**Self-driving floor scrubber-dryer for commercial buildings**

**Who needs it and why**
- Cleaning contractors and the operators of malls, hospitals and stations need hard floors washed and dried daily, with staff only for filling and emptying.
- We make professional cleaning machines and sell about 300 of this type a year.

**Cleaning**
- Scrub path at least 450 mm; at least 1,500 m² an hour (path times speed).
- At least 30 L of clean water; dirty water stays on board.
- 2 hours of scrubbing on one charge.

**Size and mobility**
- At most 950 mm long, 770 mm wide and 1,200 mm high.
- At most 160 kg empty.
- Turns round in a 1.3 m aisle.
- With a full tank, climbs, descends and holds on 1:12 access ramps.

**Safety**
- Works among people: must avoid them, stop if it touches something ahead, and stay off stairs.
- Stop control within reach of a standing person.
- One person can push a dead machine away.
- IEC 60335-2-72 and IEC 63327.

**Daily care**
- Filling, emptying, rinsing and brush changes without tools.

**Must fit**
- Our charging dock: two sprung pads on the centre line, 308 mm (negative) and 355 mm (positive) above the floor. They touch plates 94 x 22 mm and stand 80 mm out from the dock's face.
- Mains water by hose, up to 5 bar, with no flow back.

**Environment**
- Smooth indoor floors, 5 to 40 °C, water with mild detergent.

**Shop and suppliers**
- Sheet-metal, welding, machining, coating and assembly shops; regular suppliers of castings, extrusions, moulded and formed plastics, composites, rubber, springs, electronics and drives.

**Design reasoning**

**What the floor and the ramp ask**

Empty, I allow 140 kg; with 34 L of water, 174 kg. On a 1:12 ramp the slope pulls with 174 × 9.81 × 0.083 = 142 N. Rolling resistance at 2% adds 34 N, and I allow 100 N for brushes and squeegee: 276 N in all.

**Design decisions**

1. **Two small discs.** A single 450 mm disc would take 200 mm more length than a 250 mm one and bring the machine to 1,056 mm, over the limit. Two 250 mm discs side by side scrub 504 mm. Their centres are 254 mm apart, so 4 mm stays open between the bristle tips.

2. **Two driven wheels and a castor.** A steered, driven front wheel would save one traction motor but need a steering drive. A 170 x 68 wheel also sweeps a radius of 92 mm, and the bristles start 81 mm from the front pivot. The 75 mm castor clears them. Steering by wheel speed turns the robot about its axle; the bumper, 570 mm ahead, sets a circle of 1.14 m.

3. **Water above, battery below.** Tanks beside the battery would lower the centre of mass. But the brush motors reach 308 mm when raised, and the lift actuators hang from 440 and 465 mm, so low tanks would need tunnels. The tanks stand on a shelf at 485 mm; the 24 kg battery sits on the base plate. The height also feeds the brushes without a pump.

4. **Traction with its own wheel bearings.**
   - The ramp needs 276 × 0.085 / 2 = 11.7 N m per wheel. The bought 300 W drives give 21 N m, at 1 m/s.
   - The 2 N m brakes hold 50 N m each through the 25:1 gearbox; the ramp asks 6.
   - Two 6004 bearings keep wheel loads out of the gearbox. The tyre's middle lies 2 mm from the outer bearing's.
   - With the castor unloaded, a wheel carries 854 N. Side grip of 0.6 brings the moment at the hub's key seat to 61 N m: about 95 MPa in the 20 mm C45 shaft, or 190 with a notch factor of 2, against a bending endurance of about 250. The outer bearing sees about 2.2 kN, against a static rating of 5 kN.

5. **A deck that stays level.** On a single 150 mm arm, 5 mm of bristle wear would tilt a disc by 1.9°, or 8 mm across it. Parallel links avoid that. The deck floats in a slot in the actuator's rod. Its estimated 16 kg and a 7.2 N/mm spring press with 20 kg at touch-down and 30 kg after 13 mm more stroke. At 15 kg per disc, friction of 0.5 and a mean radius of 96 mm, a brush needs 7 N m; its motor gives 15.

6. **One hub for wheels and brushes.** Four alike per robot make 1,200 a year. Cap-screw heads drive each brush and a 60 N magnet holds it, so it pulls off by hand.

7. **A squeegee that yields.** Its blades span 682 mm, and cover the wet strip in turns down to a radius of 250 mm. It swings 9° each way, rolls 3° to lie on the floor, and floats on its own links. Its studs sit in slots that open backward, so a snag pulls it off.

8. **Water and suction.**
   - With the brushes down, a full tank's head of 0.86 m gives 4.1 m/s. Through a 1.8 mm jet with a coefficient of 0.8, that is 0.5 L/min per brush.
   - Lifting dirty water 0.9 m takes about 9 kPa; the fan gives 18 kPa.
   - That vacuum puts about 3.8 kN on the recovery tank's front wall, so the wall has two flutes about 22 mm deep. Whether it then holds, with creep at 40 °C, isn't shown: if the sum fails, the flutes must be deeper or a relief valve added.
   - Standpipes and the exhaust riser enter their O-rings with a 3 mm, 15° lead-in. It drops 0.8 mm a side, more than the ring's 0.6 mm squeeze, so the edge does not cut the ring.

9. **Battery.** A lead-acid set of like capacity weighs about 60 kg and would bring the robot to 176 kg. Lithium iron phosphate, 24 V and 100 Ah, gives 2,400 Wh / 1,100 W = 2.2 h.

10. **Touch, edges and sight.**
    - A sliding bumper needs guides that work for oblique blows. A pressure-sensitive rubber edge on a fixed bar trips from any direction. It wraps 69° round each side and so spans all 693 mm; at 57° it would span 624 mm and leave 35 mm each side unfelt. The marker lamps sit just above it.
    - Lidar and sonars slow the robot to 0.1 m/s near obstacles. After a touch on a wet floor it then stops in 3 + 4 = 7 mm; down a wet ramp, where the slope takes 0.82 of the 1.4 m/s² of braking, in 3 + 9 = 12 mm. Both lie within the edge's 18 mm of overtravel; from 0.2 m/s the wet floor alone would take 6 + 14 = 20 mm. This gives contactor and brakes 0.03 s, still to be measured; at the drop sensors' 0.1 s the ramp takes 10 + 9 = 19 mm, and the creep there must fall to 0.09 m/s.
    - The front drop sensor looks 98 mm ahead of the trailing castor's contact; stopping from 0.3 m/s takes 62 mm. From 1 m/s it would take 457 mm, so the lower depth camera must slow the robot first. Just after reversing, the castor points forward and leaves only 58 mm. In reverse, and after it until the castor trails, the robot therefore creeps at 0.1 m/s, and stops in at most 62 / 3 = 21 mm.
    - A drop sensor behind each wheel looks down 97 mm behind the axle. It sits 68 mm inside the tyre's outer edge, so it sees a drop in time up to 48° askew: (97 − 21) / 68 = 1.12, the tangent of 48°.
    - The lidar stands in a pocket of the front door, but thin plastic is a poor datum. Its steel foot runs onto two frame pins 76 mm apart, and a magnet draws it flat.

11. **A skin that may grow.** The body hangs from the top plate. Over 870 mm and 35 K, polyethylene moves about 4.6 mm. The hem screws can rise 5 mm in their slots, which are open below.

**Making 300 a year**

- **Body and tanks:** rotomoulded HDPE, 5 and 6 mm thick. The process makes large hollow forms without cores; openings are routed. Seventeen sawn lugs, hot-gas welded inside the body, take screws, hinges, buffers and the lock.
- **Rear cover, doors and lid:** vacuum-formed ABS, 3.2 to 4 mm, drafted to leave one tool and then trimmed.
- **Chassis:** laser-cut plate and sawn tube in S235, welded and powder-coated. Pivot holes are reamed after welding, so distortion does not misalign the pins.
- **Deck and squeegee:** mostly stainless sheet, as they live in detergent. Skirt and blades are die-cut natural rubber.
- **Shafts, hubs and bearing housings:** turned, with both bearing seats of a housing bored in one chucking.
- **Suction elbow:** sintered PA12, because no straight core would leave its bend.
- **Bought:** drives, actuators, brushes, battery, fan, valves, sensors, computer and castors.

**Cables and hoses**

Battery cables run round the right side to the electrics panel behind the front door. The front door's cables follow its hinge line, so opening twists them; lid cables loop at the hinge. A check cord stops the front door at about 80°, as at an estimated 87° it would touch an M4 screw. Stop button, key and safety edge are in series with the contactor's coil. Neither brush hose rises on its way down.

**Assembly and service**

1. Weld and coat the chassis; fit wheel drives and castor.
2. Hang the deck, then the squeegee head, on their links and actuators.
3. Fit fan, muffler, tanks, valves, hoses and top plate; test for leaks before the electrics go in. Sponge pads take up the tanks' moulding spread.
4. Fit electrics, battery and brake release.
5. Dress the body on the bench and lower it over the frame; add rear cover and doors.
6. Fit bumper, lid and squeegee; set the blades; test stopping.

The lid uncovers both tank mouths. The side door gives access to the drain hose and brake lever.

**Check against the brief**

| Target | Verdict |
|---|---|
| Scrub path 450 mm | Met: 504 mm overall; the 4 mm middle gap relies on bristles splaying, to be tested |
| 1,500 m²/h | Met: 0.504 × 1.0 × 3,600 = 1,814 |
| 30 L clean water, dirty water on board | Met: 34 L clean; dirty water stays in its tank, which must be emptied at 28 L |
| 2 h | 2.2 h to empty at an estimated 1,100 W, with little reserve for ageing; to be tested. Worn to 80%, the pack gives 1.7 h: it must grow or the draw fall |
| 950 x 770 x 1,200 mm | Met: 856 x 693 x 1,080 with the squeegee straight; about 890 long with it swung |
| 160 kg | About 140 kg estimated; to be weighed |
| 1.3 m aisle | Met: 1.14 m |
| 1:12 ramp | Torque and brakes met. Wet grip of 174 × 1.4 = 244 N covers the 176 N with brushes and squeegee raised, not the 276 N of scrubbing, so they must be raised there; wet grip to be tested |
| People, touch, stairs | Partly missed: the edge feels touch across all 693 mm, but only 109 to 131 mm up, and in reverse a drop more than 48° askew is seen too late. Stopping distances hold at the reduced speeds, after a touch down a wet ramp only if contactor and brakes act within 0.09 s; detection to be tested. More rubber edges must stand above and below the first, their heights to be worked out |
| Stop control in reach | Met: on the lid, about 1 m up |
| Pushing when dead | Lever frees both brakes; effort, also with the deck stuck down, to be tested |
| Tool-free care | Met for filling, emptying and rinsing. Brushes pull off by hand, but under a hem 84 mm above the floor: reach to be tested. Replacing a blade needs a key |
| Dock | Met: contacts at 308 and 355 mm, about 54 mm behind the bumper's face, so pads 80 mm out reach them with 26 mm to spare |
| Water, 5 bar, no backflow | Valve rated 6 bar and a double check valve blocks return; the coupling, hose and strainer ahead of them, and local approval, to be tested |
| 5 to 40 °C, detergent | To be tested: 300 W of heat warms 80 m³/h of cooling air by 11 K, so the electronics may see 51 °C and must be rated for it |
| IEC standards | Open: the model lacks the scanner, the further edges and full drop sensing in reverse. To be tested once they are in |

**Trade-offs I accept or must still mend**

- If more than 28 of 34 L is recovered, the dirty tank fills first. At full flow the clean water lasts about 40 minutes.
- The overflow passes about 10 L/min with 10 mm of water over its lip, so a regulator in the double check valve holds the supply to 8 L/min. Filling 34 L then takes just over 4 minutes.
- About 95 mm beside a wall stays unscrubbed, plus the gap that the robot keeps: the rubber edge reaches as far out as the squeegee's wall rollers, so grazing the wall can stop it.
- At a ramp's crest the floor falls 19 mm at the rear blade, which can follow 14 mm, so it leaves water there. The feed must shut far enough ahead to keep the crest dry; that stretch goes unwashed.
- The safety edge cannot absorb a stop from 1 m/s; that depends on the sensors. A safety-rated scanner must therefore stop the drives by wire; its range for wet floors has to be worked out, and must shrink as the robot slows, or every wall and the dock would stop it.
- A 10 mm sill needs a push of 0.93 times the castor's load; to be tested.

**Next steps**

The model that follows has none of these changes yet. Steps 1 to 3 and 5 hold up its release; step 4 is software, due before the robot runs among people.

1. Find room for the scanner, give it the wheel speed and wire it to the contactor.
2. Lay out the rubber edges above and below the first, clear of lamps and sonars.
3. Work out how to see a drop more than 48° askew in reverse.
4. Set the feed's cut-off; try it and the creep speed on wet floors and ramps.
5. Work out the recovery tank's walls and the battery's size.

design.py (build123d, millimetres) builds the pieces and their assembly, and ends with product, the parts list, where each made piece names the folder of its shop programs. Its other words: bodies: what moves as one, the first standing still; joins: how the copies of a body hold; joints: a tree, each at 0 in the pose drawn; stops: copies that meet at the end of a range; loops: pins that close a linkage; couples: gears, screws, belts and cables; rolls: how it runs on the floor; springs: their two ends; cables: drawn only; order: each copy with the way it comes from, and how far; show: about six seconds of the product at work; along: threaded on before the wire is fixed; carries: the load of its use; yearly: how many are made in a year; spec: the ratings, loads, sizes and flows of such a product; drives: what moves each axis; tools: tool points with their payload. Part 1 of 5:

FILE: design.py
"""Autonomous floor scrubber-dryer. It drives toward -x; its left side is -y."""
import bisect
import functools
import itertools
import math
from collections import defaultdict, namedtuple
from contextlib import contextmanager

from build123d import *


# ---- Skin: rows are (z, nose x, tail x, half width); a turn is degrees round from the nose
SEAM_X, SEAM_GAP, HEM_Z, DECK_Z = -13, 2.5, 84, 964
BODY_ROWS = ((84, -352, 358, 336), (330, -343, 357, 334), (600, -327, 349, 320), (800, -306, 337, 302), (990, -280, 325, 278))
PANEL_ROWS = ((260, -329, 340, 315), (440, -322, 338, 307), (620, -310, 332, 295), (800, -289, 320, 276), (964, -253, 296, 243))
NOSE_FULLNESS, TAIL_FULLNESS, LID_FULLNESS, TAIL_DRAFT = 2.05, 2.6, 2.45, 0.02
BODY_WALL, COVER_WALL, DOOR_WALL, LID_WALL = 5, 3.2, 4, 4
LEDGE_Z, LEDGE_RISE, RAMP_WIDTH, RAMP_CORNER = 279, 0.01, 28, 70
STEP_LINE = [(330, -128), (900, -86)]  # (z, x) of the upright step in each flank
SHOULDER = [(-100, 905), (-58, 942), (-10, 951), (110, 960), (220, 980), (330, 989)]  # (x, z) of the band's top
FINGER_NOTCH, NOTCH_Z, NOTCH_DEPTH = (41, 61), 932, 13
SEAM_LINE = [(SEAM_X - SEAM_GAP / 2, 40, 0), (SEAM_X - SEAM_GAP / 2, 735, 125), (120, 838, 400), (262, 884, 150), (420, 884, 0)]  # (x, z, radius)
COVER_TUCK = 9  # the rear cover lies this far inside the band
BULGE_Z, BULGE_HALF, BULGE_HEIGHT, GRIP_Z = 268, 106, 10, 226
GRIP = [(-70, 0, 10), (0, -28, 105), (70, 0, 10), (0, 28, 105)]
ARCH_X, ARCH_Z, TAB_Z, HOSE_GAP, HOSE_GAP_Z = (180, 212, 307), 166, 105, 155, 158
SIDE_DOOR_EDGE, SIDE_DOOR_Z, SIDE_HINGE_Z, LOCK_AT, SIDE_DOOR_OPENS = -40, 542, (277, 473), (95, 318), 148
DOOR_Z, DOOR_RISE, DOOR_EDGE, DOOR_CORNER, DOOR_HINGE_Z, DOOR_OPENS, QUARTER = (392, 828), 19, 114, 22, (532, 706), 80, 39.5
DOOR_SCREWS = [(0, 404), (0, 818), (59, 424), (-59, 424), (62, 808), (-62, 808)]  # (turn, z)
COVER_SCREWS = [(92, 149), (92, 342), (92, 554), (102, 766), (-92, 554), (-102, 766)]
BAND_SCREW, HEM_AT, HEM_PITCH, DOOR_STOPS = (135, 853), (40.5, 94), 24, ((-92, 149), (-92, 440))
LUG, LUG_REACH, BROW_REACH, BROW_BEVEL, CORNER_REACH, ROOT_GAP, KNUCKLE_D, KNUCKLE_LENGTH = (36, 20, 8), 26, 15, 57, 38, 0.06, 8, 24
SLOT_Z, SLOT_CEILING, SLOT_BACK_X, SLOT_SWEEP, SLOT_PULL = 697, 784, -198, 0.0007, 6
LIDAR_X, LIDAR_D, LIDAR_H, NICHE_DEPTH = -240, 102, 78, 18
MOUNT_D, MOUNT_LIP, FOOT_T, FOOT_HALF, DOCK_Z, DOCK_BAR, DOCK_PIN_Y, DOCK_PIN_D, DOCK_SHANK, MAGNET_D = 12, 2, 3, 52, 742, (46, 6), 38, 10, 8, 20  # the lidar's dock on the frame
SCOOP_APEX, SCOOP_Z, SCOOP_HALF = (-278, 600), (534, 634), (62, 104)
STRIP_Z, STRIP_H, STRIP_HALF = 670, 13, 238
WINDOWS = {"Upper": (-238, 898, 150, 68, 122, 48), "Lower": (-327, 195, 160, 100, 136, 74)}  # floor x, middle z, frame and pane sizes
LID_ROW, LID_RIM_Z, LID_CREASE = (-257, 296, 244), 991, (-168, 282, 206)
FASCIA_X, FASCIA_Z, FASCIA_TILT, FASCIA_D, FASCIA_T, FASCIA_REBATE, FASCIA_SCREW = 56, 1026, 5.5, 344, 3, 2, 112
SCREEN, SCREEN_CASE, STOP_AT, KEY_AT, DOME_AT, PANEL_HOLE = (136, 217), (154, 235), (-4, 140), (-4, -140), (-113, 0), 22.4
LID_NOSE_Z, LID_NOSE_HALF, NOSE_CAMERA_Z, NOSE_CAMERA = 1038, 52, 1004, (60, 44, 18)
LID_NOTCH_X, LID_NOTCH_HALF, LID_HINGE, LID_HINGE_Y, LID_OPENS = 266, 95, (280, 992), 64, 80
SONAR, LAMP, PORT, READER, CONTACT = (94, 40, 20), (118, 28, 6), (94, 92, 32), (94, 30, 4), (94, 22, 4)  # width, height, corner
BADGE_D, SPEAKER_D, REAR_DISC_D, SKIN_R, TAIL_R = 88, 68, 94, 330, 900
CAP_WALL, CAP_DRAFT, GRIP_DEPTH, PORT_PLATE_Z = 3, 0.6, 20, (-4, -0.5)
CORNER_SONAR, FLANK_SONAR, BADGE_AT, LAMP_AT, SPEAKER_AT = (40, 216), (121.5, 332), (74, 216), (72, 149), (94, 866)  # (turn, z)
CONTACT_Z, DOOR_SONAR_Z, READER_Z, REAR_SONAR_Z, PORT_Z, REAR_DISC_Z = (308, 355), 510, 458, (334, 688), 581, 796
BUMPER_Z, BUMPER_R, BUMPER_BAR, EDGE, BUMPER_ANGLE = 120, 342, (5, 20), (25, 22), 68.6  # inside radius; depth and height of the bar and of its rubber edge
EXHAUST_X, EXHAUST_BOX, EXHAUST_Y = 52, (80, 25), (-340, -250)

# ---- Running gear
AXLE_X, WHEEL_R, TYRE_Y = 185, 85, (180, 248)
DRIVE_PLATE_Y, GEARBOX_PCD, GEAR_RATIO, SPIGOT_D = (158, 166), 76, 25, 60
BEARING, BEARING_Y, HUB_Y, HUB_LENGTH, HUB_PCD, SHAFT_D = (20, 42, 12), (172, 206), 232, 26, 70, 20  # 6004
CASTOR_X, CASTOR_Z, CASTOR_R, CASTOR_TRAIL, CASTOR_BOLTS = -250, 100, 37.5, 20, 48
DROP_SENSOR_X, SIDE_DROP_AT, REAR_DROP_AT = -328, (-30, 282), (282, 180)
RELEASE_Z, RELEASE_SCREWS, RELEASE_PIVOT, RELEASE_TURN, BRAKE_ARM = 370, [(0, -55), (0, 55)], (32, 14), 90, 55  # the brakes' hand release

# ---- Chassis
BASE_Z, SHELF_Z, TOP_Z, POST = (206, 212), (479, 485), (DECK_Z - BODY_WALL - 6, DECK_Z - BODY_WALL), 25
POSTS, PILLARS, PILLAR_D = [(-150, 195), (240, 190)], [(-146, 110), (73, 228)], 16
DECK_SCREWS = [(-120, 150), (-120, -150)]
BUMPER_Y, BUMPER_ROD_D, BUMPER_LEAD_D, BUMPER_BRACKET_X, HEM_T, HEM_SLOT = 115, 14, 8, (-300, -292), 4, (5.5, 5)  # a slot's width, and its play each way
BATTERY_X, BATTERY_Y, BATTERY_H, PLINTH, RAIL, RAIL_PLAY = (15, 175), (-85, 230), 255, (18, 15), (20, 3), 1.5
COOLING_AT, COOLING_FAN, COOLING_PITCH = (-208, -128), (92, 25), 82.5
PANEL_X, PANEL_Z, PANEL_HALF, PANEL_T, FLANGE_T = POSTS[0][0] - POST / 2, (300, 680), 208, 5, 3.5
PANEL_TAB, STANDOFF = (25, 6), 10
BOARD, BOARD_AT, BOARD_HOLES = (170, 130), (-100, 605), [(x, y) for x in (-80, 0, 80) for y in (-60, 60)]
# the board's sockets by row: x, JST series and poles; plugs are alike only where the units are alike in voltage and pins
SOCKET_ROWS = {-58: {"supply": (-70, "VH", 2), "switched": (-57, "VH", 3), "deck actuator": (-38, "XH", 5), "head actuator": (-17, "XH", 6), "feed valve": (12, "XH", 2), "fill valve": (25, "XH", 3),
                     "contactor": (40, "XH", 4), "fan relay": (54, "EH", 3), "charge relay": (68, "EH", 4)},
               36: {"left lamp": (-70, "EH", 2), "right lamp": (-59, "EH", 2), "light strip": (-48, "EH", 2), "beacon": (-37, "EH", 2), "cooling fan": (-26, "EH", 2), "converter": (-10, "EH", 5),
                    "left sonar": (12, "PH", 4), "right sonar": (26, "PH", 4), "door sonar": (40, "PH", 4), "reader": (54, "PH", 4), "computer": (69, "PH", 5)},
               58: {"key": (-66, "VH", 4), "stop": (-46, "EH", 6), "bumper": (-31, "PH", 2), "pilot": (-17, "PH", 6), "front drop": (11, "PH", 3), "left drop": (24, "PH", 3), "right drop": (37, "PH", 3),
                    "clean level": (50, "PH", 3), "recovery level": (63, "PH", 3)},
               14: {"left rear drop": (24, "PH", 3), "right rear drop": (37, "PH", 3)}}
SOCKETS = {name: (x, y, series, poles) for y, sockets in SOCKET_ROWS.items() for name, (x, series, poles) in sockets.items()}
CABLE_HOLE = (-200, 58)
# bought electrics on the panel: place as seen from the nose, and size
DEVICES = {"Computer": ((90, 605), (170, 120, 55)), "Traction driver": ((130, 470), (124, 84, 30)), "Brush driver": ((-130, 470), (124, 84, 30)), "Branch fuses": ((0, 470), (84, 70, 36)),
           "Contactor": ((-100, 360), (52, 60, 58)), "Fuse block": ((-8, 360), (84, 70, 36)), "Fan relay": ((-172, 360), (44, 58, 28)), "Charge relay": ((80, 360), (44, 58, 28)), "Converter": ((160, 360), (64, 58, 24))}

# ---- Scrub deck and lifts
BRUSH_X, BRUSH_Y, BRUSH_D, BRUSH_Z, SKIRT_HALF, SKIRT_GAP = -88, 127, 250, 22, 129, 70
PLATE_Z, MOTOR_PCD, NOZZLE_R, SKIRT_SCREW_Z, STRIP_EDGE_Z, SKIRT_CHAMFER, BRUSH_HUB_Z, JET_D = (86, 89), 80, 72, 68, 50, 75, 81, 1.8
LINK, LINK_W, LINK_T, CHEEK_Y, CHEEK_T, PIN_D, BUSH_D = 150, 20, 3, (36, 40), 4, 10, 12
DECK_PIVOT_X, DECK_PINS, HEAD_PIVOT_X, HEAD_PINS = 72, (130, 172), 110, (140, 177)
STROKE, ACTUATOR_SHUT, EYE_W, FORK_Y, ROD_D, END_PLAY = 50, 258, 20, (10.5, 14.5), 20, 0.8
FLOATS, PITCH_PLAY = {"deck": 22, "head": 40}, 1.5  # the squeegee follows the foot of a 1:12 ramp, and its pitch is set 2.3 degrees each way
SLEEVE_D, SLEEVE_Z, COLLAR_Z, DECK_SPRING, DECK_SPRING_FREE = 32, (-9, 13), (63, 78), (30, 3), 56
DECK_PIN_X, SWING_X = DECK_PIVOT_X - LINK, HEAD_PIVOT_X + LINK
DECK_LIFT, SQUEEGEE_LIFT = 10, 30  # the rest of the stroke is downward
SWING = 9  # the wheels leave no more; the blade covers the wet strip in turns down to a radius of 250

# ---- Squeegee: each blade lies on an arc (centre x, radius of its wall's face)
REAR_ARC, FRONT_ARC, BLADE_Z, BLADE_T, BEAM_Z, WALL_Z = (-90, 495), (-385, 743), 6, 3, (47, 50), 20
REAR_BLADE_HALF, FRONT_BLADE_HALF, WALL_HALF, FRONT_WALL_HALF, WALL_T, BAND_SCREW_Z = 341, 320, 296, 284, 5, 33
REAR_BAND_SCREWS, FRONT_BAND_SCREWS, BAND_T = (-282, 282), (-262, -135, 0, 135, 262), 2
STRAP_Y, STRAP_GAP, STRAP_OUT, STRAP_TAB = 242, 8, 22, 31  # where the rear band is parted, and how far its knob and tabs stand out
PORT_X, ROLLER_AT, ROLLER_D, ROLLER_Z = 382, (299, 309), 75, (61, 78)
CARRIER_KNOB, CARRIER_PEG, BRACKET_KNOB, TRAILER_X, TRAILER_Z, CARRIER_T, KNOB_RISE = (370, 113), (358, 146), (344, 210), 426, 78, 5, 12
TRAILER_R, TRAILER_TRAIL, TRAILER_AXLE_Z, BRACKET_W, BRACKET_STEP_X, BRACKET_Z, STEM = 25, 20, 34, 44, 378, 88, 40
SWING_TUBE_Z, SWING_PIN_D, SWING_PEG_R, SWING_PEG_D, PORT_SCREW_Y = (60, 118), 16, 60, 12, 33
ROLL_Z, ROLL, SPIGOT_TILT, ELBOW = 38, 3, 45, (6, 45, 28)  # the elbow's foot, bend radius and spigot: raised, its hose passes the rear cover by 6

# ---- Tanks: (front x, rear x, half width, rear corner, depth of the front flutes) at the floor and at the top
TANK_Z, TANK_WALL, TANK_CORNER, TANK_EDGE, FLUTE_Y = (SHELF_Z[1], TOP_Z[0] - 8), 6, 45, 15, 85
CLEAN_TANK, RECOVERY_TANK = [(-135, 68, 237, 45, 0), (-125, 66, 210, 45, 0)], [(78, 308, 237, 183, 28), (80, 280, 218, 154, 28)]
FILLER, HATCH = (-29, 132, 132), (174, 112, 270)  # the tanks' necks: middle x, width, length
FILLER_HOLE, NECK_TOP, NECK_PLAY, SEAL_GAP, NECK_DOME, NECK_DRAFT, TANK_PAD, TANK_PADS = 116, DECK_Z + 8, 1.5, 6, 14, 2, (60, 24, 12), [(-29, 150), (150, 165)]
FAN_AT, SUCTION_AT, PIPE_D, OUTLET_AT, INLET_AT, DRAIN_AT, OVERFLOW_AT = (150, -165), (246, 50), 40, (-20, 190), (-20, -190), (202, 148), (22, -150)
LEVEL_AT, PROBE, BOSS_D, DRAIN_BOSS_D, RISER_Y, FAN_PCD, HOLSTER_AT = [(-20, -60), (215, -70)], 445, 32, 45, -275, 170, (221, 226)
PIPE_Z, SUCTION_DROP, OVERFLOW_Z = (465, 889), 15, (196, 925)
LEAD_IN, LEAD_IN_ANGLE, LEAD_IN_R = 3, 15, 0.5  # on a pipe's end that goes through an O-ring, to ISO 3601-2
BASKET, BASKET_Z, BASKET_T, BASKET_HANG, HATCH_COVER_T, GASKET_T = (64, 170), (820, 874, 935), 1, 8, 6, 4  # the basket's floor, the sill that the water shoots over, and the wall that it strikes


# ---------------------------------------------------------------- plain geometry
def sin(degrees):
    return math.sin(math.radians(degrees))


def cos(degrees):
    return math.cos(math.radians(degrees))


def soft(x, k):
    """max(x, 0) with its knee rounded over k each way."""
    return 0 if x <= -k else x if x >= k else (x + k) ** 2 / (4 * k)


def ramp(x, width, k):
    """Rises from 0 to 1 across a width centred on x = 0."""
    return (soft(x + width / 2, k) - soft(x - width / 2, k)) / width


def blend(a, b, r):
    """The larger of two distances, the corner between them rounded to r."""
    return min(max(a, b) + r, 0) + math.hypot(max(a + r, 0), max(b + r, 0)) - r


def mix(a, b, f):
    return a + (b - a) * f


def through(points, x, k):
    """The height at x of a line through points, its knees rounded over k."""
    slopes = [(b[1] - a[1]) / (b[0] - a[0]) for a, b in zip(points, points[1:])]
    return points[0][1] + slopes[0] * (x - points[0][0]) + sum((t - s) * soft(x - p[0], k) for p, s, t in zip(points[1:], slopes, slopes[1:]))


def graded(stops):
    """Stations from the first stop to the last; each stop is (place, spacing there)."""
    out = [stops[0][0]]
    while out[-1] < stops[-1][0]:
        out.append(out[-1] + through(stops, out[-1], 0.01))
    return [mix(stops[0][0], stops[-1][0], (s - out[0]) / (out[-1] - out[0])) for s in out]


def evenly(curve, low, high, count):
    """The stations from low to high that part a curve into so many equal lengths."""
    stations = [mix(low, high, k / count) for k in range(count + 1)]
    for _ in range(5):
        points = [curve(s) for s in stations]
        run = list(itertools.accumulate(map(math.dist, points, points[1:]), initial=0))
        wanted = [(bisect.bisect(run, run[-1] * k / count), run[-1] * k / count) for k in range(count)]
        stations = [mix(stations[i - 1], stations[i], (s - run[i - 1]) / (run[i] - run[i - 1])) for i, s in wanted] + [high]
    return stations


def root(f, low, high):
    """Where f changes its sign between low and high."""
    start = f(low) > 0
    for _ in range(24):
        middle = (low + high) / 2
        low, high = (middle, high) if (f(middle) > 0) == start else (low, middle)
    return (low + high) / 2


def rounded(corners, closed=True):
    """A wire in the XY plane through corners (x, y) or (x, y, radius)."""
    at, stops = [Vector(c[0], c[1]) for c in corners], []
    for k, c in enumerate(corners):
        if len(c) < 3 or not c[2]:
            stops.append([at[k]])
            continue
        a, b = (at[k - 1] - at[k]).normalized(), (at[(k + 1) % len(at)] - at[k]).normalized()
        half = math.acos(a.dot(b)) / 2
        reach = c[2] / math.tan(half)
        stops.append([at[k] + a * reach, at[k] + (a + b).normalized() * (c[2] / math.sin(half) - c[2]), at[k] + b * reach])
    edges = []
    for k, stop in enumerate(stops):
        if len(stop) == 3:
            edges.append(Edge.make_three_point_arc(*stop))
        if (closed or k + 1 < len(stops)) and (stops[(k + 1) % len(stops)][0] - stop[-1]).length > 1e-6:
            edges.append(Edge.make_line(stop[-1], stops[(k + 1) % len(stops)][0]))
    return Wire(edges)


def oblong(w, h, r=0, x=0, y=0):
    return [(x - w / 2, y - h / 2, r), (x + w / 2, y - h / 2, r), (x + w / 2, y + h / 2, r), (x - w / 2, y + h / 2, r)]


def both_sides(corners):
    """An outline from its half on one side of the x axis."""
    return corners + [(c[0], -c[1], *c[2:]) for c in reversed(corners) if c[1]]


def shifted(corners, by):
    """An open line of corners, moved to its left by so much."""
    at, out = [Vector(c[0], c[1]) for c in corners], []
    for k, c in enumerate(corners):
        a = (at[max(k, 1)] - at[max(k, 1) - 1]).normalized()
        b = (at[k + 1] - at[k]).normalized() if k + 1 < len(at) else a
        p = at[k] + Vector(-a.Y - b.Y, a.X + b.X) * (by / (1 + a.dot(b)))
        out.append((p.X, p.Y, c[2] - math.copysign(1, a.cross(b).Z) * by if len(c) > 2 and c[2] else 0))
    return out


def facing(at, way, across=None):
    """The plane at a point whose normal is way, with its x level."""
    way = Vector(way).normalized()
    return Plane(at, across or (Vector(0, 0, 1).cross(way) if abs(way.Z) < 0.99 else Vector(1, 0, 0) - way * way.X), way)


SIDE, FRONT, BACK = Plane.XZ, Plane((0, 0, 0), (0, -1, 0), (-1, 0, 0)), Plane.YZ  # seen from the left, the nose and the tail
ABOVE, BELOW, AHEAD, BEHIND, SIDES = (0, 0, 1), (0, 0, -1), (-1, 0, 0), (1, 0, 0), {"left": -1, "right": 1}


# ---------------------------------------------------------------- the skin's surfaces: turn is degrees round from the nose, along the left side
@functools.cache
def row(rows, z):
    return [sum(r[i] * math.prod((z - s[0]) / (r[0] - s[0]) for s in rows if s is not r) for r in rows) for i in (1, 2, 3)]


def reach(size, turn, tail=TAIL_FULLNESS, nose=True):
    """How far an outline (nose x, tail x, half width) stands from the middle of the seam; without a nose the tail's draft runs on."""
    c, s = cos(turn), abs(sin(turn))
    if c >= 0 and nose:
        return ((c / (SEAM_X - size[0])) ** NOSE_FULLNESS + (s / size[2]) ** NOSE_FULLNESS) ** (-1 / NOSE_FULLNESS)
    return ((abs(c) / (size[1] - SEAM_X)) ** tail + (s / (size[2] + TAIL_DRAFT * c * size[1])) ** tail) ** (-1 / tail)


def polar(r, turn, z, x=SEAM_X):
    return x - r * cos(turn), -r * sin(turn), z


def body_point(turn, z):
    return polar(reach(row(BODY_ROWS, z), turn), turn, z)


def panel_point(turn, z):
    return polar(reach(row(PANEL_ROWS, z), turn), turn, z)


def pocket(p, way, square, within, lip, deepest):
    """A skin point pushed in along way onto a pocket's wall; within(point) is its depth in the pocket, lip the radius at the rim."""
    if within(p) <= -lip:
        return p
    at = lambda s: tuple(a + s * b for a, b in zip(p, way))
    return at(root(lambda s: blend(-s * square, within(at(s)), lip), -0.001, deepest))


def window_depth(p, window):
    """How far a point lies inside a camera's recess."""
    x, z, w, h = window[:4]
    rim = blend(abs(p[1]) - w / 2 - 4.5, abs(p[2] - z) - h / 2 - 3, 6)
    return -blend(p[0] - x, 0.92 * rim - 0.39 * (x - p[0]), 3)


def recessed(turn, z):
    """1 on the sunk front panel, 0 on the raised flanks and skirt."""
    x = body_point(turn, z)[0]
    return ramp(-blend(x - through(STEP_LINE, z, 1), LEDGE_Z + LEDGE_RISE * (x - BODY_ROWS[0][1]) - z, RAMP_CORNER), RAMP_WIDTH, 5)


def flank(turn, z):
    """The blue body's distance from the middle, with its panel and finger notches."""
    r = mix(reach(row(BODY_ROWS, z), turn), reach(row(PANEL_ROWS, z), turn), recessed(turn, z))
    within = math.radians(min(turn - FINGER_NOTCH[0], FINGER_NOTCH[1] - turn)) * r
    return r - NOTCH_DEPTH * ramp(within, 14, 5) * ramp(z - NOTCH_Z, 14, 5)


def curved(corners, knees):
    """Points along a line of corners (r, z); each knee is (length of its legs, points on it, points on the straight after it)."""
    out = []
    for a, b, c, (leg, on, after), following in zip(corners, corners[1:], corners[2:], knees, [*(k[0] for k in knees[1:]), 0]):
        a, b, c = complex(*a), complex(*b), complex(*c)
        u, v = (b - a) / abs(b - a), (c - b) / abs(c - b)
        weight = abs(u + v) / 2
        for t in (k / on for k in range(on + 1)):
            out.append(b + leg * (t * t * v - (1 - t) ** 2 * u) / (t * t + (1 - t) ** 2 + 2 * t * (1 - t) * weight))
        out += [mix(b + leg * v, c - following * v, k / (after + bool(following))) for k in range(1, after + 1)]
    return [(p.real, p.imag) for p in out]


def body_column(turn):
    """One upright line of the blue body: round the hem, up the side, over the shoulder and onto the deck."""
    raised = 1 - recessed(turn, DECK_Z - 30)
    top = mix(DECK_Z, through(SHOULDER, body_point(turn, DECK_Z)[0], 20), raised)
    heights = graded([(HEM_Z - 4, 8), (114, 8), (132, 2), (144, 2), (170, 14), (222, 14), (246, 2), (262, 2.2), (285, 5), (330, 10), (420, 50), (720, 50), (820, 12), (842, 2.6), (850, 1.7), (862, 1.7), (885, 10), (915, 5), (932, 2), (950, 2.4)])
    heights = [z + (top - DECK_Z) * ramp(z - 900, 80, 10) for z in heights]
    edge, low = flank(turn, top - 12), flank(turn, HEM_Z - 6)
    corner = edge + (edge - flank(turn, top - 13)) * 12
    lid = reach(LID_ROW, turn, LID_FULLNESS)
    ridge = ramp(top - DECK_Z - 7, 10, 4)
    crest = (corner - mix(23, 20, ridge), mix(mix(DECK_Z, top, 0.1 * (1 - raised)), top, ridge))
    foot = (crest[0] - mix(16, max(crest[0] - lid - 2, 11), ridge), DECK_Z)
    over = curved([(edge, top - 12), (corner, top), crest, foot, (foot[0] - 20, DECK_Z)], [(11.5, 8, 0), (7, 5, 1), (3.5, 3, 11)])
    under = curved([(low - 45, HEM_Z - 20), (low, HEM_Z - 20), (low, HEM_Z)], [(13, 6, 0)])
    column = [polar(r, turn, z) for r, z in [*((low - 16 - 3 * k, HEM_Z - 20) for k in range(9, -1, -1)), *under, *((flank(turn, z), z) for z in heights), *over]]
    for window in WINDOWS.values():
        if turn < 30:
            column = [pocket(p, (1, 0, 0), 0.96, lambda q: window_depth(q, window), 9.5, 60) if abs(p[2] - window[1]) < window[3] / 2 + 26 and p[2] < DECK_Z - 10 else p for p in column]
    return column


def cover_point(turn, z):
    """The grey rear cover: tucked under the band, with a bulge at the tail."""
    x, y, z = polar(reach(row(BODY_ROWS, z), turn, nose=False) - COVER_TUCK * ramp(turn - 120, 24, 8) * ramp(z - 730, 200, 60), turn, z)
    if x > 0:
        x += BULGE_HEIGHT * ramp(-blend(abs(y) - BULGE_HALF, z - BULGE_Z, 35), 18, 6)
    return x, y, z


def slot_depth(p):
    """How far a point lies inside the lidar's slot: a level floor, a rising ceiling, a swept back with a niche."""
    back = SLOT_BACK_X + SLOT_SWEEP * p[1] ** 2 + NICHE_DEPTH * ramp(56 - abs(p[1]), 22, 10)
    return -blend(p[0] - back, max(SLOT_Z - p[2], p[2] - SLOT_CEILING - 0.14 * (back - p[0])), 8 + 26 * ramp(abs(p[1]) - 130, 110, 20))


def scoop_depth(p):
    (x, z), (low, high) = SCOOP_APEX, SCOOP_Z
    vee = blend(0.75 * (p[0] - x) + 0.66 * (p[2] - z), 0.86 * (p[0] - x) - 0.51 * (p[2] - z), 3)
    return -blend(vee, 0.8 * (abs(p[1]) - mix(SCOOP_HALF[1], SCOOP_HALF[0], (p[2] - low) / (high - low))) + 0.45 * (p[0] - panel_point(0, z)[0]), 3)


def door_point(turn, z):
    p, pull, square = panel_point(turn, z), (cos(SLOT_PULL), 0, -sin(SLOT_PULL)), cos(min(turn, 70) * 0.92)
    if turn < 75 and SLOT_Z - 14 < z < SLOT_CEILING + 36:
        return pocket(p, pull, square, slot_depth, 10, 140)
    if turn < 30 and SCOOP_Z[0] - 30 < z < SCOOP_Z[1] + 22:
        return pocket(p, pull, square, scoop_depth, 6, 60)
    return p


FASCIA = Plane((FASCIA_X, 0, FASCIA_Z), (cos(FASCIA_TILT), 0, -sin(FASCIA_TILT)), (sin(FASCIA_TILT), 0, cos(FASCIA_TILT)))


def lid_column(turn):
    """One line of the lid: up the rim, over the bevel or the nose, onto the tilted top."""
    top = lambda r: (r, FASCIA_Z - math.tan(math.radians(FASCIA_TILT)) * (polar(r, turn, 0)[0] - FASCIA_X))
    rim = reach(LID_ROW, turn, LID_FULLNESS)
    half = lambda r: (lambda x, y, _: (abs(x - FASCIA_X) / ((LID_CREASE[1] - LID_CREASE[0]) / 2)) ** 2.1 + (abs(y) / LID_CREASE[2]) ** 2.1 - 1)(*polar(r, turn, 0))
    inner = lambda r: (lambda x, y, _: math.hypot(x - FASCIA_X, y) - FASCIA_D / 2 + 20)(*polar(r, turn, 0))
    brow = mix(LID_RIM_Z - 5 * ramp(turn - 150, 30, 10), LID_NOSE_Z, ramp(LID_NOSE_HALF - math.radians(turn) * rim, 28, 8))
    corners = [(rim + 1, DECK_Z - 14), (rim - (brow - DECK_Z) / 14, brow), top(root(half, 0, 400)), top(root(inner, 0, 400))]
    line = [(mix(corners[0][0], corners[1][0], f), mix(corners[0][1], brow, f)) for f in (k / 10 * (1 - 9 / (brow - DECK_Z + 14)) for k in range(10))]
    return [polar(r, turn, z) for r, z in line + curved(corners, [(mix(7, 11, (brow - LID_RIM_Z) / (LID_NOSE_Z - LID_RIM_Z)), 7, 6), (6, 6, 11)])]


def rings(columns, inset=0, start=0.5):
    """Sections through the columns of the left side and their mirror images, moved into the solid by inset; they start so far round, or with None are the left halves."""
    columns = columns + [[(x, -y, z) for x, y, z in c] for c in columns[-2:0:-1]]
    count, last, out = len(columns), len(columns[0]) - 1, []

    def tangent(a, b, c):
        u, v = [q - p for p, q in zip(a, b)], [q - p for p, q in zip(b, c)]
        m, n = math.hypot(*u), math.hypot(*v)
        return [p * n / m + q * m / n for p, q in zip(u, v)] if m and n else u if m else v

    spans = [0]
    for a, b in zip(columns, columns[1:] + columns[:1]):
        spans.append(spans[-1] + math.dist(a[0], b[0]))
    for k in range(last + 1):
        points = []
        for i, c in enumerate(columns):
            u, v = tangent(columns[i - 1][k], c[k], columns[(i + 1) % count][k]), tangent(c[max(k - 1, 0)], c[k], c[min(k + 1, last)])
            n = (u[1] * v[2] - u[2] * v[1], u[2] * v[0] - u[0] * v[2], u[0] * v[1] - u[1] * v[0])
            points.append(tuple(p - inset * q / math.hypot(*n) for p, q in zip(c[k], n)))
        half = int(count * (0.5 if start is None else start))
        if start is None:
            ends = [(0, (points[i + 1][1] - points[i - 1][1]) / 2 / (spans[i + 1] - spans[i]), 0) for i in (0, half)]
            out.append(Wire([Edge.make_spline(points[:half + 1], ends, parameters=spans[:half + 1], scale=False)]))
        else:
            out.append(Wire([Edge.make_spline(points[half:] + points[:half], periodic=True, parameters=[(s - spans[half]) % spans[-1] for s in spans[half:-1] + spans[:half]] + [spans[-1]])]))
    return out


def flat_end(ring):
    return Face(ring if ring.is_closed else Wire([*ring.edges(), Edge.make_line(ring @ 1, ring @ 0)]))


def solid_of(faces, half):
    """The solid within these faces; a left half is closed on the middle plane."""
    middle = [e for f in faces for e in f.edges() if max(abs((e @ t).Y) for t in (0, 0.3, 1)) < 1e-4]
    return Solid(Shell(faces + [Face(wire) for wire in (Wire.combine(middle, 1e-3) if half else [])])).fix()


def shell(columns, wall, capped=False, start=0.5):
    """A wall of even thickness behind the lofted skin; capped closes its top."""
    outer, inner = rings(columns, 0, start), rings(columns, wall, start)
    rims = [Shell.make_loft([outer[k], inner[k]], ruled=True) for k in ((0,) if capped else (0, -1))]
    faces = [f for s in (Shell.make_loft(outer), Shell.make_loft(inner), *rims) for f in s.faces()]
    return solid_of(faces + ([flat_end(outer[-1]), flat_end(inner[-1])] if capped else []), start is None)


@functools.cache
def body_columns():
    return [body_column(t) for t in graded([(0, 3.5), (10, 2), (13.5, 0.5), (23, 0.55), (28, 2), (34, 2), (38, 1), (44, 1), (50, 2.5), (57, 1), (78, 1.1), (95, 4), (180, 6)])]


@functools.cache
def cover_columns():
    heights = graded([(HEM_Z - 30, 40), (190, 20), (235, 5), (285, 4), (320, 20), (420, 45), (930, 45)])
    return [[cover_point(t, z) for z in heights] for t in graded([(0, 15), (70, 4), (150, 4), (160, 0.8), (170, 0.9), (180, 3)])]


@functools.cache
def door_columns():
    below, above = graded([(DOOR_Z[0] - 30, 10), (480, 12), (520, 5), (640, 3), (660, 5), (676, 3)]), graded([(822, 3), (DOOR_Z[1] + 34, 4)])
    return [[door_point(t, z) for z in below[:-1] + evenly(lambda z: door_point(t, z), below[-1], above[0], 90) + above[1:]]
            for t in graded([(0, 2), (6, 0.9), (22, 0.9), (30, 2.5), (48, 1.6), (56, 0.9), (66, 1), (80, 8), (110, 25), (180, 25)])]


@functools.cache
def lid_columns():
    return [lid_column(t) for t in graded([(0, 1.2), (4, 0.7), (16, 0.7), (26, 4), (180, 4)])]


def on_skin(surface, turn, z):
    """The plane that touches a skin at a place; a negative turn lies on the right side."""
    def at(t, h):
        x, y, up = surface(abs(t), h)
        return Vector(x, y if t >= 0 else -y, up)
    return facing(at(turn, z), (at(turn + 0.2, z) - at(turn - 0.2, z)).cross(at(turn, z + 1) - at(turn, z - 1)))


def pair(surface, turn, z):
    return [on_skin(surface, side * turn, z) for side in (1, -1)]


def hinge_planes(surface, view, edge, heights, side, clear):
    """Where the two hinges of a door stand: over its seam, x across the seam toward the door, y along their common axis."""
    turns = [root(lambda t: view.to_local_coords(on_skin(surface, side * t, z).origin).X - edge, 30, 150) for z in heights]
    skins = [on_skin(surface, side * t, z) for t, z in zip(turns, heights)]
    at = [skin.origin + view.z_dir * (KNUCKLE_D / 2 + clear) for skin in skins]
    outward = [(view.x_dir + skin.x_dir - (skins[0].x_dir + skins[1].x_dir) / 2).cross(at[1] - at[0]) for skin in skins]
    return [Plane(p, (at[1] - at[0]).cross(way) * -side, way) for p, way in zip(at, outward)]


def blue_point(turn, z):
    return polar(flank(turn, z), turn, z)


def skin_near(surface, point):
    return on_skin(surface, math.degrees(math.atan2(-point.Y, SEAM_X - point.X)), point.Z)


def inside(surface, wall, plane, points):
    """The level of a plane at which something flat that spans these points meets the inside of a shell."""
    def depth(p):
        return skin_near(surface, p).to_local_coords(p).Z + wall
    return min(root(lambda s: depth(plane.from_local_coords((x, y, s))), -40, 10) for x, y in points)


# ---------------------------------------------------------------- features, which act on the part being built
def sketch(corners, plane=Plane.XY):
    return plane * Face(rounded(corners))


def disc(d, x=0, y=0):
    return oblong(d, d, d / 2, x, y)


def around(neck, out=0):
    """The outline so far outside a tank's neck."""
    x, w, length = neck
    return oblong(w + 2 * out, length + 2 * out, w / 2 + out, x)


def circle_of(d, count, first=0, x=0, y=0):
    return [(x + d / 2 * cos(first + 360 * k / count), y + d / 2 * sin(first + 360 * k / count)) for k in range(count)]


def mirrored(points):
    return [(x, side * y) for x, y in points for side in (-1, 1)]


def corners_of(w, h, x=0, y=0):
    return [c[:2] for c in oblong(w, h, 0, x, y)]


def pad(corners, start, end, plane=Plane.XY, mode=Mode.ADD):
    """An outline on a plane, drawn out along its normal from start to end."""
    extrude(sketch(corners, plane.offset(start)), end - start, dir=plane.z_dir, mode=mode)


def slot(corners, start, end, plane=Plane.XY):
    pad(corners, start, end, plane, Mode.SUBTRACT)


def boss(d, start, end, points=((0, 0),), plane=Plane.XY, mode=Mode.ADD):
    extrude([plane.offset(start) * Face(Wire.make_circle(d / 2, Plane((x, y, 0)))) for x, y in points], end - start, dir=plane.z_dir, mode=mode)


def drill(d, start, end, points=((0, 0),), plane=Plane.XY):
    boss(d, start, end, points, plane, Mode.SUBTRACT)


def spin(profile, plane=Plane.XY, mode=Mode.ADD, arc=360):
    """Revolves corners (r, z) about a plane's normal; a third number is the corner's chamfer or, negative, its radius."""
    corners = []
    for k, c in enumerate(profile):
        if len(c) > 2 and c[2] > 0:
            ways = [(Vector(*n[:2]) - Vector(*c[:2])).normalized() * c[2] for n in (profile[k - 1], profile[(k + 1) % len(profile)])]
            corners += [(c[0] + w.X, c[1] + w.Y) for w in ways]
        else:
            corners.append((*c[:2], -c[2] if len(c) > 2 else 0))
    revolve(sketch(corners, Plane(plane.origin, plane.x_dir, -plane.y_dir)), Axis(plane.origin, plane.z_dir), arc, mode=mode)


PITCH = {3: 0.5, 4: 0.7, 5: 0.8, 6: 1, 8: 1.25}
CLEAR = {3: 3.4, 4: 4.5, 5: 5.5, 6: 6.6, 8: 9}


def tap(d, depth, plane):
    """A blind tapped hole down from a plane, with its run-out and drill point."""
    core, floor = round(d - PITCH[d], 1) / 2, -depth - 3 * PITCH[d]
    spin([(0, 0), (d / 2, 0), (d / 2, -depth), (core, -depth), (core, floor), (0, floor - 0.6 * core)], plane, Mode.SUBTRACT)


def sink(d, plane):
    """A countersunk clearance hole down from a plane, ISO 10642."""
    spin([(0, 1), (1.13 * d, 1), (1.13 * d, 0), (CLEAR[d] / 2, CLEAR[d] / 2 - 1.13 * d), (CLEAR[d] / 2, -12), (0, -12)], plane, Mode.SUBTRACT)


def fold(line, t, start, end, plane=Plane.XY):
    """Sheet of thickness t along a centre line of corners (x, y, radius)."""
    pad(shifted(line, t / 2) + shifted(line, -t / 2)[::-1], start, end, plane)


def sector(inner, outer, first, last, start, end, plane=Plane.XY, mode=Mode.ADD):
    spin([(inner, start), (outer, start), (outer, end), (inner, end)], turned(plane, first), mode, last - first)


def hexagon(flats):
    return circle_of(flats / cos(30), 6)


def flipped(plane):
    return Plane(plane.origin, plane.x_dir, -plane.z_dir)


def spot(plane, x, y, z=0):
    return Plane(plane.from_local_coords((x, y, z)), plane.x_dir, plane.z_dir)


def turned(plane, degrees):
    return Plane(plane.origin, plane.x_dir * cos(degrees) + plane.y_dir * sin(degrees), plane.z_dir)


def leaning(plane, degrees):
    """The plane with its normal tipped toward its x."""
    return Plane(plane.origin, plane.x_dir * cos(degrees) - plane.z_dir * sin(degrees), plane.z_dir * cos(degrees) + plane.x_dir * sin(degrees))


def upright(x, y, z, t):
    """The plane for a plate of thickness t that stands fore and aft with its middle at y."""
    return Plane((x, y + t / 2, z), SIDE.x_dir, SIDE.z_dir)


def up(x, y, z):
    return Plane((x, y, z))


def down(x, y, z):
    return flipped(up(x, y, z))


# ---------------------------------------------------------------- the list of pieces
PIECES = {}
STEEL, STAINLESS, ALUMINIUM, SHEET_ALUMINIUM = "mild steel S235", "stainless steel 304", "aluminium 6061-T6", "aluminium 5052-H32"
BLUE, GREY, LID_GREY, BLACK, POWDER, RED, ORANGE = "#1ea7e1 plastic", "#555658 plastic", "#727477 plastic", "#2a2a2c plastic", "#2b2b2d paint", "#b3202c rubber", "#ff5a1e plastic"


def made(name, material, finish, **more):
    PIECES[name] = {"folder": name.lower().replace(" ", "_"), "material": material, "finish": finish, **more}
    return functools.cache


def bought(name, sold_as, finish=BLACK, grams=None, **more):
    PIECES[name] = {"bought": sold_as, "finish": finish, **({"grams": grams} if grams else {}), **more}
    return functools.cache


def thread(d, start, end, points=((0, 0),), male=False, pitch=None, plane=Plane.XY):
    return [{"male": male, "d": d, "pitch": pitch or PITCH[d], "from": list(plane.from_local_coords((x, y, start))), "to": list(plane.from_local_coords((x, y, end)))} for x, y in points]


# ---------------------------------------------------------------- shells
# A trim is routed along a plane's normal: the cutter follows line, and rest closes the scrap.
Trim = namedtuple("Trim", "name plane line rest start end")
RIGHT = Plane((0, 0, 0), (-1, 0, 0), (0, 1, 0))
QUARTERS, REAR_QUARTER = [facing((0, 0, 0), (-cos(QUARTER), side * sin(QUARTER), 0)) for side in (-1, 1)], facing((0, 0, 0), (1, 1, 0))
DOOR_LINE = [(-226, DOOR_Z[0], 0), (-138, DOOR_Z[0], 600), (DOOR_EDGE, DOOR_Z[0] + DOOR_RISE, DOOR_CORNER), (DOOR_EDGE, DOOR_Z[1], DOOR_CORNER), (-208, DOOR_Z[1], 0)]
SIDE_DOOR_LINE = [(SIDE_DOOR_EDGE, 40, 0), (SIDE_DOOR_EDGE, SIDE_DOOR_Z, 25), (300, SIDE_DOOR_Z, 0)]
ARCH_LINE = [(-60, HEM_Z, 0), (ARCH_X[0], HEM_Z, 10), (ARCH_X[1], ARCH_Z, 30), (ARCH_X[2], ARCH_Z, 8), (ARCH_X[2], 20, 0)]
COVER_LINE, BAND_Z = shifted(SEAM_LINE, -SEAM_GAP), SEAM_LINE[-1][1]
LAMPS, SPEAKERS = pair(body_point, *LAMP_AT), pair(body_point, *SPEAKER_AT)
BODY_SONARS = [facing(p.origin, quarter.z_dir) for p, quarter in zip(pair(body_point, *CORNER_SONAR), QUARTERS)]
BADGES = [facing(p.origin, lamp.z_dir) for p, lamp in zip(pair(body_point, *BADGE_AT), LAMPS)]
FLANK_SONARS, REAR_SONARS = pair(cover_point, *FLANK_SONAR), [on_skin(cover_point, 180, z) for z in REAR_SONAR_Z]
REAR_DISC, REAR_PORT, REAR_GRIP = (on_skin(cover_point, 180, z) for z in (REAR_DISC_Z, PORT_Z, GRIP_Z))
DOOR_SONAR, DOOR_READER = (on_skin(panel_point, 0, z) for z in (DOOR_SONAR_Z, READER_Z))
CONTACTS, CONTACT_STUDS = [on_skin(panel_point, 0, z) for z in CONTACT_Z], [(-25, 0), (25, 0)]
DOOR_FIXINGS, COVER_FIXINGS = [on_skin(panel_point, *at) for at in DOOR_SCREWS], [on_skin(cover_point, *at) for at in COVER_SCREWS]
BAND_FIXINGS, HEM_PLANES = pair(cover_point, *BAND_SCREW), pair(body_point, *HEM_AT)
HEM_FIXINGS = [spot(p, side * HEM_PITCH / 2, 0, -0.1) for p in HEM_PLANES for side in (-1, 1)]
LOCK = on_skin(cover_point, -LOCK_AT[0], LOCK_AT[1])
DOOR_HINGES = hinge_planes(panel_point, QUARTERS[0], DOOR_EDGE + SEAM_GAP / 2, DOOR_HINGE_Z, 1, 2)
SIDE_HINGES = hinge_planes(cover_point, REAR_QUARTER, SIDE_DOOR_EDGE - SEAM_GAP / 2, SIDE_HINGE_Z, -1, 1)
WINDOW_PLANES = {name: facing((w[0], 0, w[1]), (-1, 0, 0)) for name, w in WINDOWS.items()}
NOSE = facing((LID_ROW[0] + (NOSE_CAMERA_Z - DECK_Z) / 14, 0, NOSE_CAMERA_Z), (-14, 0, 1))
LIDAR_SCREWS, LIDAR_LEAD = circle_of(60, 3, 0, LIDAR_X), facing((SLOT_BACK_X + NICHE_DEPTH, 0, SLOT_Z + 22), (-1, 0, 0))
HINGE_FEET = mirrored([(-26, 18)])
LID_HINGE_SCREWS = mirrored([(LID_HINGE[0] + x, LID_HINGE_Y + y) for x, y in HINGE_FEET])
LID_LEADS = mirrored([(-171, 62)])  # where the lid's cables pass the deck
FASCIA_HOLE = [(206, 0, 110), (0, 206, 110), (-206, 0, 110), (0, -206, 110)]


def window_screws(name):
    return corners_of(WINDOWS[name][2] - 10, WINDOWS[name][3] - 10)


def opening(name, plane, corners, depth=16):
    return Trim(name, plane, corners, None, -depth, 14)


def left_and_right(name, planes, line, rest, start, end):
    over = lambda corners: [(-c[0], *c[1:]) for c in corners]
    return [Trim(f"{name}, left", planes[0], line, rest, start, end), Trim(f"{name}, right", planes[1], over(line), over(rest), start, end)]


def trim(trims, holes=()):
    """Takes the scrap of each trim, and each hole (plane, diameter), out of the shell."""
    tools = [Solid.extrude(sketch(t.line + (t.rest or []), t.plane.offset(t.start)), t.plane.z_dir * (t.end - t.start)) for t in trims]
    add((tools[0].fuse(*tools[1:]).solids() if tools else []) + [Solid.make_cylinder(d / 2, 24, plane.offset(-12)) for plane, d in holes], mode=Mode.SUBTRACT)


BODY_TRIMS = [
    *left_and_right("seam", (SIDE, RIGHT), SEAM_LINE, [(420, 40)], 150, 420),
    Trim("band", BACK, [(-160, BAND_Z), (160, BAND_Z)], [(160, 40), (-160, 40)], 200, 420),
    *left_and_right("door opening", QUARTERS, shifted(DOOR_LINE, -SEAM_GAP), [], 100, 420),
    *[opening("camera window", WINDOW_PLANES[name], oblong(w[4], w[5], 6), 8) for name, w in WINDOWS.items()],
    *[opening("hatch", up(0, 0, DECK_Z), around(neck, SEAL_GAP), 8) for neck in (FILLER, HATCH)],
    *[opening(name, p, corners) for name, planes, corners in (("sonar", BODY_SONARS, oblong(*SONAR)), ("badge", BADGES, disc(BADGE_D)), ("lamp", LAMPS, oblong(*LAMP)), ("speaker", SPEAKERS, disc(SPEAKER_D))) for p in planes]]
BODY_HOLES = [
    *[(spot(WINDOW_PLANES[name], *at), CLEAR[3]) for name in WINDOWS for at in window_screws(name)],
    *[(spot(p, *at), CLEAR[5]) for p in CONTACTS for at in CONTACT_STUDS], *[(p, CLEAR[4]) for p in HEM_FIXINGS],
    *[(up(*at, DECK_Z), CLEAR[5]) for at in DECK_SCREWS + LID_HINGE_SCREWS], *[(up(*at, DECK_Z), 21) for at in LID_LEADS], (on_skin(body_point, 0, BUMPER_Z), 10),
    *[(facing((body_point(20, BUMPER_Z)[0], side * BUMPER_Y, BUMPER_Z), (-1, 0, 0)), 20) for side in (-1, 1)]]
COVER_TRIMS = [
    *left_and_right("seam", (SIDE, RIGHT), COVER_LINE, [(420, 990), (-60, 990), (-60, 40)], 150, 420),
    *left_and_right("hem and wheel arch", (SIDE, RIGHT), ARCH_LINE, [(-60, 20)], 150, 420),
    Trim("top edge", BACK, [(-200, BAND_Z - SEAM_GAP), (200, BAND_Z - SEAM_GAP)], [(200, 990), (-200, 990)], 200, 420),
    Trim("hose gap", BACK, [(-230, TAB_Z, 0), (-HOSE_GAP, TAB_Z, 8), (-HOSE_GAP, HOSE_GAP_Z, 15), (HOSE_GAP, HOSE_GAP_Z, 15), (HOSE_GAP, TAB_Z, 8), (230, TAB_Z, 0)], [(230, 20), (-230, 20)], 280, 420),
    Trim("side door opening", REAR_QUARTER, shifted(SIDE_DOOR_LINE, SEAM_GAP), [(300, 40)], 150, 420),
    *[opening("sonar", p, oblong(*SONAR)) for p in (FLANK_SONARS[0], *REAR_SONARS)],
    opening("rear insert", REAR_DISC, disc(REAR_DISC_D)), opening("port", REAR_PORT, oblong(*PORT)), opening("grip", REAR_GRIP, GRIP)]
COVER_HOLES = [(p, CLEAR[4]) for p in COVER_FIXINGS + BAND_FIXINGS]
SIDE_DOOR_TRIMS = [
    Trim("front edge", RIGHT, [(-COVER_LINE[0][0], 20), (-COVER_LINE[0][0], 600)], [(60, 600), (60, 20)], 150, 420), COVER_TRIMS[3],
    Trim("top and rear edge", REAR_QUARTER, SIDE_DOOR_LINE, [(300, 700), (-200, 700), (-200, 40)], 150, 420), opening("sonar", FLANK_SONARS[1], oblong(*SONAR))]
SIDE_DOOR_HOLES = [(LOCK, 16.25)]
DOOR_TRIMS = [
    *left_and_right("outline", QUARTERS, DOOR_LINE, [(-208, 900), (300, 900), (300, 300), (-226, 300)], 100, 420),
    Trim("light strip", FRONT, oblong(2 * STRIP_HALF, STRIP_H, 3.5, 0, STRIP_Z), None, 160, 330),
    opening("sonar", DOOR_SONAR, oblong(*SONAR), 10), opening("reader", DOOR_READER, oblong(*READER), 10)]
DOOR_HOLES = [*[(p, CLEAR[4]) for p in DOOR_FIXINGS], *[(down(*at, SLOT_Z - DOOR_WALL), MOUNT_D) for at in LIDAR_SCREWS], (flipped(LIDAR_LEAD.offset(-DOOR_WALL)), 18)]
LID_FOOT_Z = DECK_Z + 0.15
LID_TRIMS = [
    Trim("hinge notch", Plane.XY, [(330, -LID_NOTCH_HALF, 0), (LID_NOTCH_X, -LID_NOTCH_HALF, 8), (LID_NOTCH_X, LID_NOTCH_HALF, 8), (330, LID_NOTCH_HALF, 0)], [], DECK_Z - 0.5, 1060),
    opening("fascia opening", FASCIA, FASCIA_HOLE, 8), opening("nose camera", NOSE, oblong(*NOSE_CAMERA), 9)]
LID_HOLES = [(spot(FASCIA, *at), CLEAR[4]) for at in corners_of(2 * FASCIA_SCREW, 2 * FASCIA_SCREW)]


@functools.cache
def body_half():
    with BuildPart() as part:
        add(shell(body_columns(), BODY_WALL, capped=True, start=None))
        slot(oblong(900, 900), 0, HEM_Z)
    return part.part


@functools.cache
def cover_blank():
    with BuildPart() as part:
        add(shell(cover_columns(), COVER_WALL, start=0))
        pad(oblong(440, 800, 0, 200), HEM_Z - 10, BAND_Z + 10, mode=Mode.INTERSECT)
    return part.part


@functools.cache
def side_door_blank():
    with BuildPart() as part:
        add(cover_blank())
        pad(oblong(400, 200, 0, 100, 300), 0, SIDE_DOOR_Z + 10, mode=Mode.INTERSECT)
    return part.part


@functools.cache
def door_half():
    with BuildPart() as part:
        add(shell(door_columns(), DOOR_WALL, start=None))
        pad(oblong(300, 800, 0, -262), DOOR_Z[0] - 10, DOOR_Z[1] + 10, mode=Mode.INTERSECT)
    return part.part


@functools.cache
def lid_half():
    with BuildPart() as part:
        add(shell(lid_columns(), LID_WALL, capped=True, start=None))
        slot(oblong(900, 900), 900, LID_FOOT_Z)
    return part.part

@made("Body shell", "HDPE", BLUE)
def make_body_shell():
    with BuildPart() as part:
        add(body_half())
        trim([t for t in BODY_TRIMS if t.plane.z_dir.Y < 0.1], [h for h in BODY_HOLES if h[0].origin.Y < 0.1])
        mirror(about=SIDE)
    return part.part


@made("Rear cover", "ABS", GREY)
def make_rear_cover():
    with BuildPart() as part:
        add(cover_blank())
        trim(COVER_TRIMS, COVER_HOLES)
    return part.part


@made("Side door", "ABS", GREY)
def make_side_door():
    with BuildPart() as part:
        add(side_door_blank())
        trim(SIDE_DOOR_TRIMS, SIDE_DOOR_HOLES)
    return part.part


@made("Front door", "ABS", BLUE)
def make_front_door():
    with BuildPart() as part:
        add(door_half())
        trim([t for t in DOOR_TRIMS if t.plane.z_dir.Y < 0.1])
        mirror(about=SIDE)
        trim([], DOOR_HOLES)
    return part.part


@made("Lid", "ABS", LID_GREY)
def make_lid():
    with BuildPart() as part:
        add(lid_half())
        trim(LID_TRIMS[:2])
        mirror(about=SIDE)
        trim(LID_TRIMS[2:], LID_HOLES)
        drill(FASCIA_D + 1, -FASCIA_REBATE, 5, plane=FASCIA)
    return part.part


def tank_form(rows, inset=0):
    with BuildPart() as part:
        sections = []
        for z in (TANK_Z[0] + inset, TANK_Z[1] - inset):
            front, rear, half, corner, depth = (mix(a, b, (z - TANK_Z[0]) / (TANK_Z[1] - TANK_Z[0])) for a, b in zip(*rows))
            flute = shifted([(front, 0), (front, FLUTE_Y - 1.1 * depth, 20), (front + depth, FLUTE_Y, 18), (front, FLUTE_Y + 1.1 * depth, 20), (front, half)], -inset)[1:-1] if depth else []
            sections.append(sketch(both_sides([*flute, (front + inset, half - inset, TANK_CORNER - inset), (rear - inset, half - inset, corner - inset)]), up(0, 0, z)))
        loft(sections, ruled=True)
        levels = part.edges().group_by(Axis.Z)
        fillet(levels[0] + levels[-1], TANK_EDGE - inset)
    return part.part


def recovery_form(inset=0):
    """The tank with its long neck, which is moulded shut by a dome."""
    with BuildPart() as part:
        add(tank_form(RECOVERY_TANK, inset))
        foot = TANK_Z[1] - 2 * TANK_WALL
        extrude(sketch(around(HATCH, (DECK_Z - foot) * sin(NECK_DRAFT) - inset), up(0, 0, foot)), NECK_TOP + NECK_DOME - inset - foot, taper=NECK_DRAFT)
        fillet(part.edges().group_by(Axis.Z)[-1], NECK_DOME - 4 - inset)
        if inset:  # the powder rounds the wall's inside at the neck's root
            fillet(min(part.faces().filter_by(Plane.XY), key=lambda f: abs(f.center().Z - TANK_Z[1] + inset)).inner_wires()[0].edges(), inset + 0.5)
    return part.part


def tank(outside, inside, floor_holes):
    add(outside)
    add(inside, mode=Mode.SUBTRACT)
    for d, at in floor_holes:
        drill(d, TANK_Z[0], TANK_Z[0] + 8, [at])


CLEAN_PORTS = [(BOSS_D, at) for at in (OUTLET_AT, INLET_AT, LEVEL_AT[0], OVERFLOW_AT)]
RECOVERY_PORTS = [(PIPE_D, FAN_AT), (PIPE_D, SUCTION_AT), (DRAIN_BOSS_D, DRAIN_AT), (BOSS_D, LEVEL_AT[1])]


@made("Clean tank", "HDPE", "#e4e8ea plastic")
def make_clean_tank():  # 34 L where the probe stops the filling, 8 mm under the overflow
    forms = tank_form(CLEAN_TANK), tank_form(CLEAN_TANK, TANK_WALL)
    with BuildPart() as part:
        tank(*forms, CLEAN_PORTS)
        drill(FILLER_HOLE, TANK_Z[1] - 8, TANK_Z[1], [(FILLER[0], 0)])
    return part.part


@made("Recovery tank", "HDPE", "#8d9296 plastic")
def make_recovery_tank():  # 33 L, of which the float lets 28 fill; the flutes bear the fan's vacuum, and an arm with a hose goes in at the neck
    forms = recovery_form(), recovery_form(TANK_WALL)
    with BuildPart() as part:
        tank(*forms, RECOVERY_PORTS)
        slot(around(HATCH, 5), NECK_TOP, NECK_TOP + NECK_DOME)
    return part.part


# ---------------------------------------------------------------- standard parts
SCREWS = {"Cap screw": ("ISO4762", {6: (10, 6, 5), 8: (13, 8, 6)}), "Countersunk screw": ("ISO10642", {3: (6.72, 1.86, 2), 4: (8.96, 2.48, 2.5), 6: (13.44, 3.72, 4)}),
          "Button screw": ("ISO7380", {3: (5.7, 1.65, 2), 4: (7.6, 2.2, 2.5), 5: (9.5, 2.75, 3), 6: (10.5, 3.3, 4), 8: (14, 4.4, 5)})}  # head diameter and height, key
CLIPS, WASHERS = {8: (16, 1), 12: (23, 1.3)}, {4: (4.3, 9, 0.8), 5: (5.3, 10, 1), 6: (6.4, 12, 1.6), 8: (8.4, 24, 2)}
CLINCH, INSERT_D = {3: (4.2, 6.3, 1.5), 5: (6.4, 8.7, 2)}, 5.6
PIECES.update({name: {"bought": sold_as} for name, sold_as in {
    "Pin clip": "DIN6799 8", "Swing clip": "DIN6799 12", "Washer M4": "ISO7089 M4", "Washer M5": "ISO7089 M5", "Washer M6": "ISO7089 M6", "Nut M5": "ISO4032 M5", "Stem nut": "ISO4035 M8", "Dome nut": "DIN1587 M6", "Knob stud": "STUD M8x35", "Carrier stud": "STUD M8x45",
    "Carrier peg": "STUD M6x25", "Contact stud": "STUD M5x25", "Standoff": "STANDOFF M3x10", "Clinch nut": "CLINCH M3", "Band nut": "CLINCH M5", "Dock magnet": "MAGNET 20x6", "Hinge pin": "ISO2338 4x24",
    "Nyloc M4": "ISO10511 M4", "Nyloc M5": "ISO7040 M5", "Nyloc M6": "ISO7040 M6", "Pipe O-ring": "ORING 39x3", "Riser O-ring": "ORING 31x3",
    "Bearing inner ring": "BEARING 6004", "Bearing outer ring": "BEARING 6004"}.items()})
PIECES["Contact stud"]["finish"] = "brass"
for size in (4, 5, 6):
    PIECES[f"Nyloc M{size}"]["finish"] = "stainless steel"
bought("End washer", "large washer ISO 7093 M8", "zinc steel", material=STEEL)
bought("Basket spacer", "spacer sleeve 5.3 x 10 x 8", "stainless steel", material=STAINLESS)
bought("Knob spacer", "spacer sleeve 8.4 x 20 x 12", "stainless steel", material=STAINLESS)
bought("Insert", "flanged heat-set insert M4 x 8, 6.3 over the knurl, for a 5.6 hole", "brass", material="brass C360", threads=thread(4, 0, -8))
bought("Hinge insert", "heat-set insert M4 x 8, 6.3 over the knurl, for a 5.6 hole", "brass", material="brass C360", threads=thread(4, 0, -8))
bought("Bush", "flanged polymer plain bearing 10 x 12 x 5", "#c9b27c plastic", material="acetal (POM)")
bought("Swing bush", "flanged polymer plain bearing 16 x 18 x 12", "#c9b27c plastic", material="acetal (POM)")


@functools.cache
def make_screw(kind, d, length):
    head, high, key = SCREWS[kind][1][d]
    tip = [(0, -length), (d / 2, -length, 0.1 * d)]
    top = {"Cap screw": [(d / 2, 0), (head / 2, 0), (head / 2, high, 0.1 * d), (0, high)], "Countersunk screw": [(d / 2, -high), (head / 2, 0), (0, 0)]}
    with BuildPart() as part:
        spin(tip + top.get(kind, [(d / 2, 0), (head / 2, 0), (head / 2, 0.55 * high, -0.6 * high), (0.3 * head, high), (0, high)]))
        slot(hexagon(key), -0.7 * high if kind == "Countersunk screw" else 0.35 * high, high)
    return part.part


@functools.cache
def make_ring(bore, outside, start, end):
    with BuildPart() as part:
        boss(outside, start, end)
        drill(bore, start, end)
    return part.part
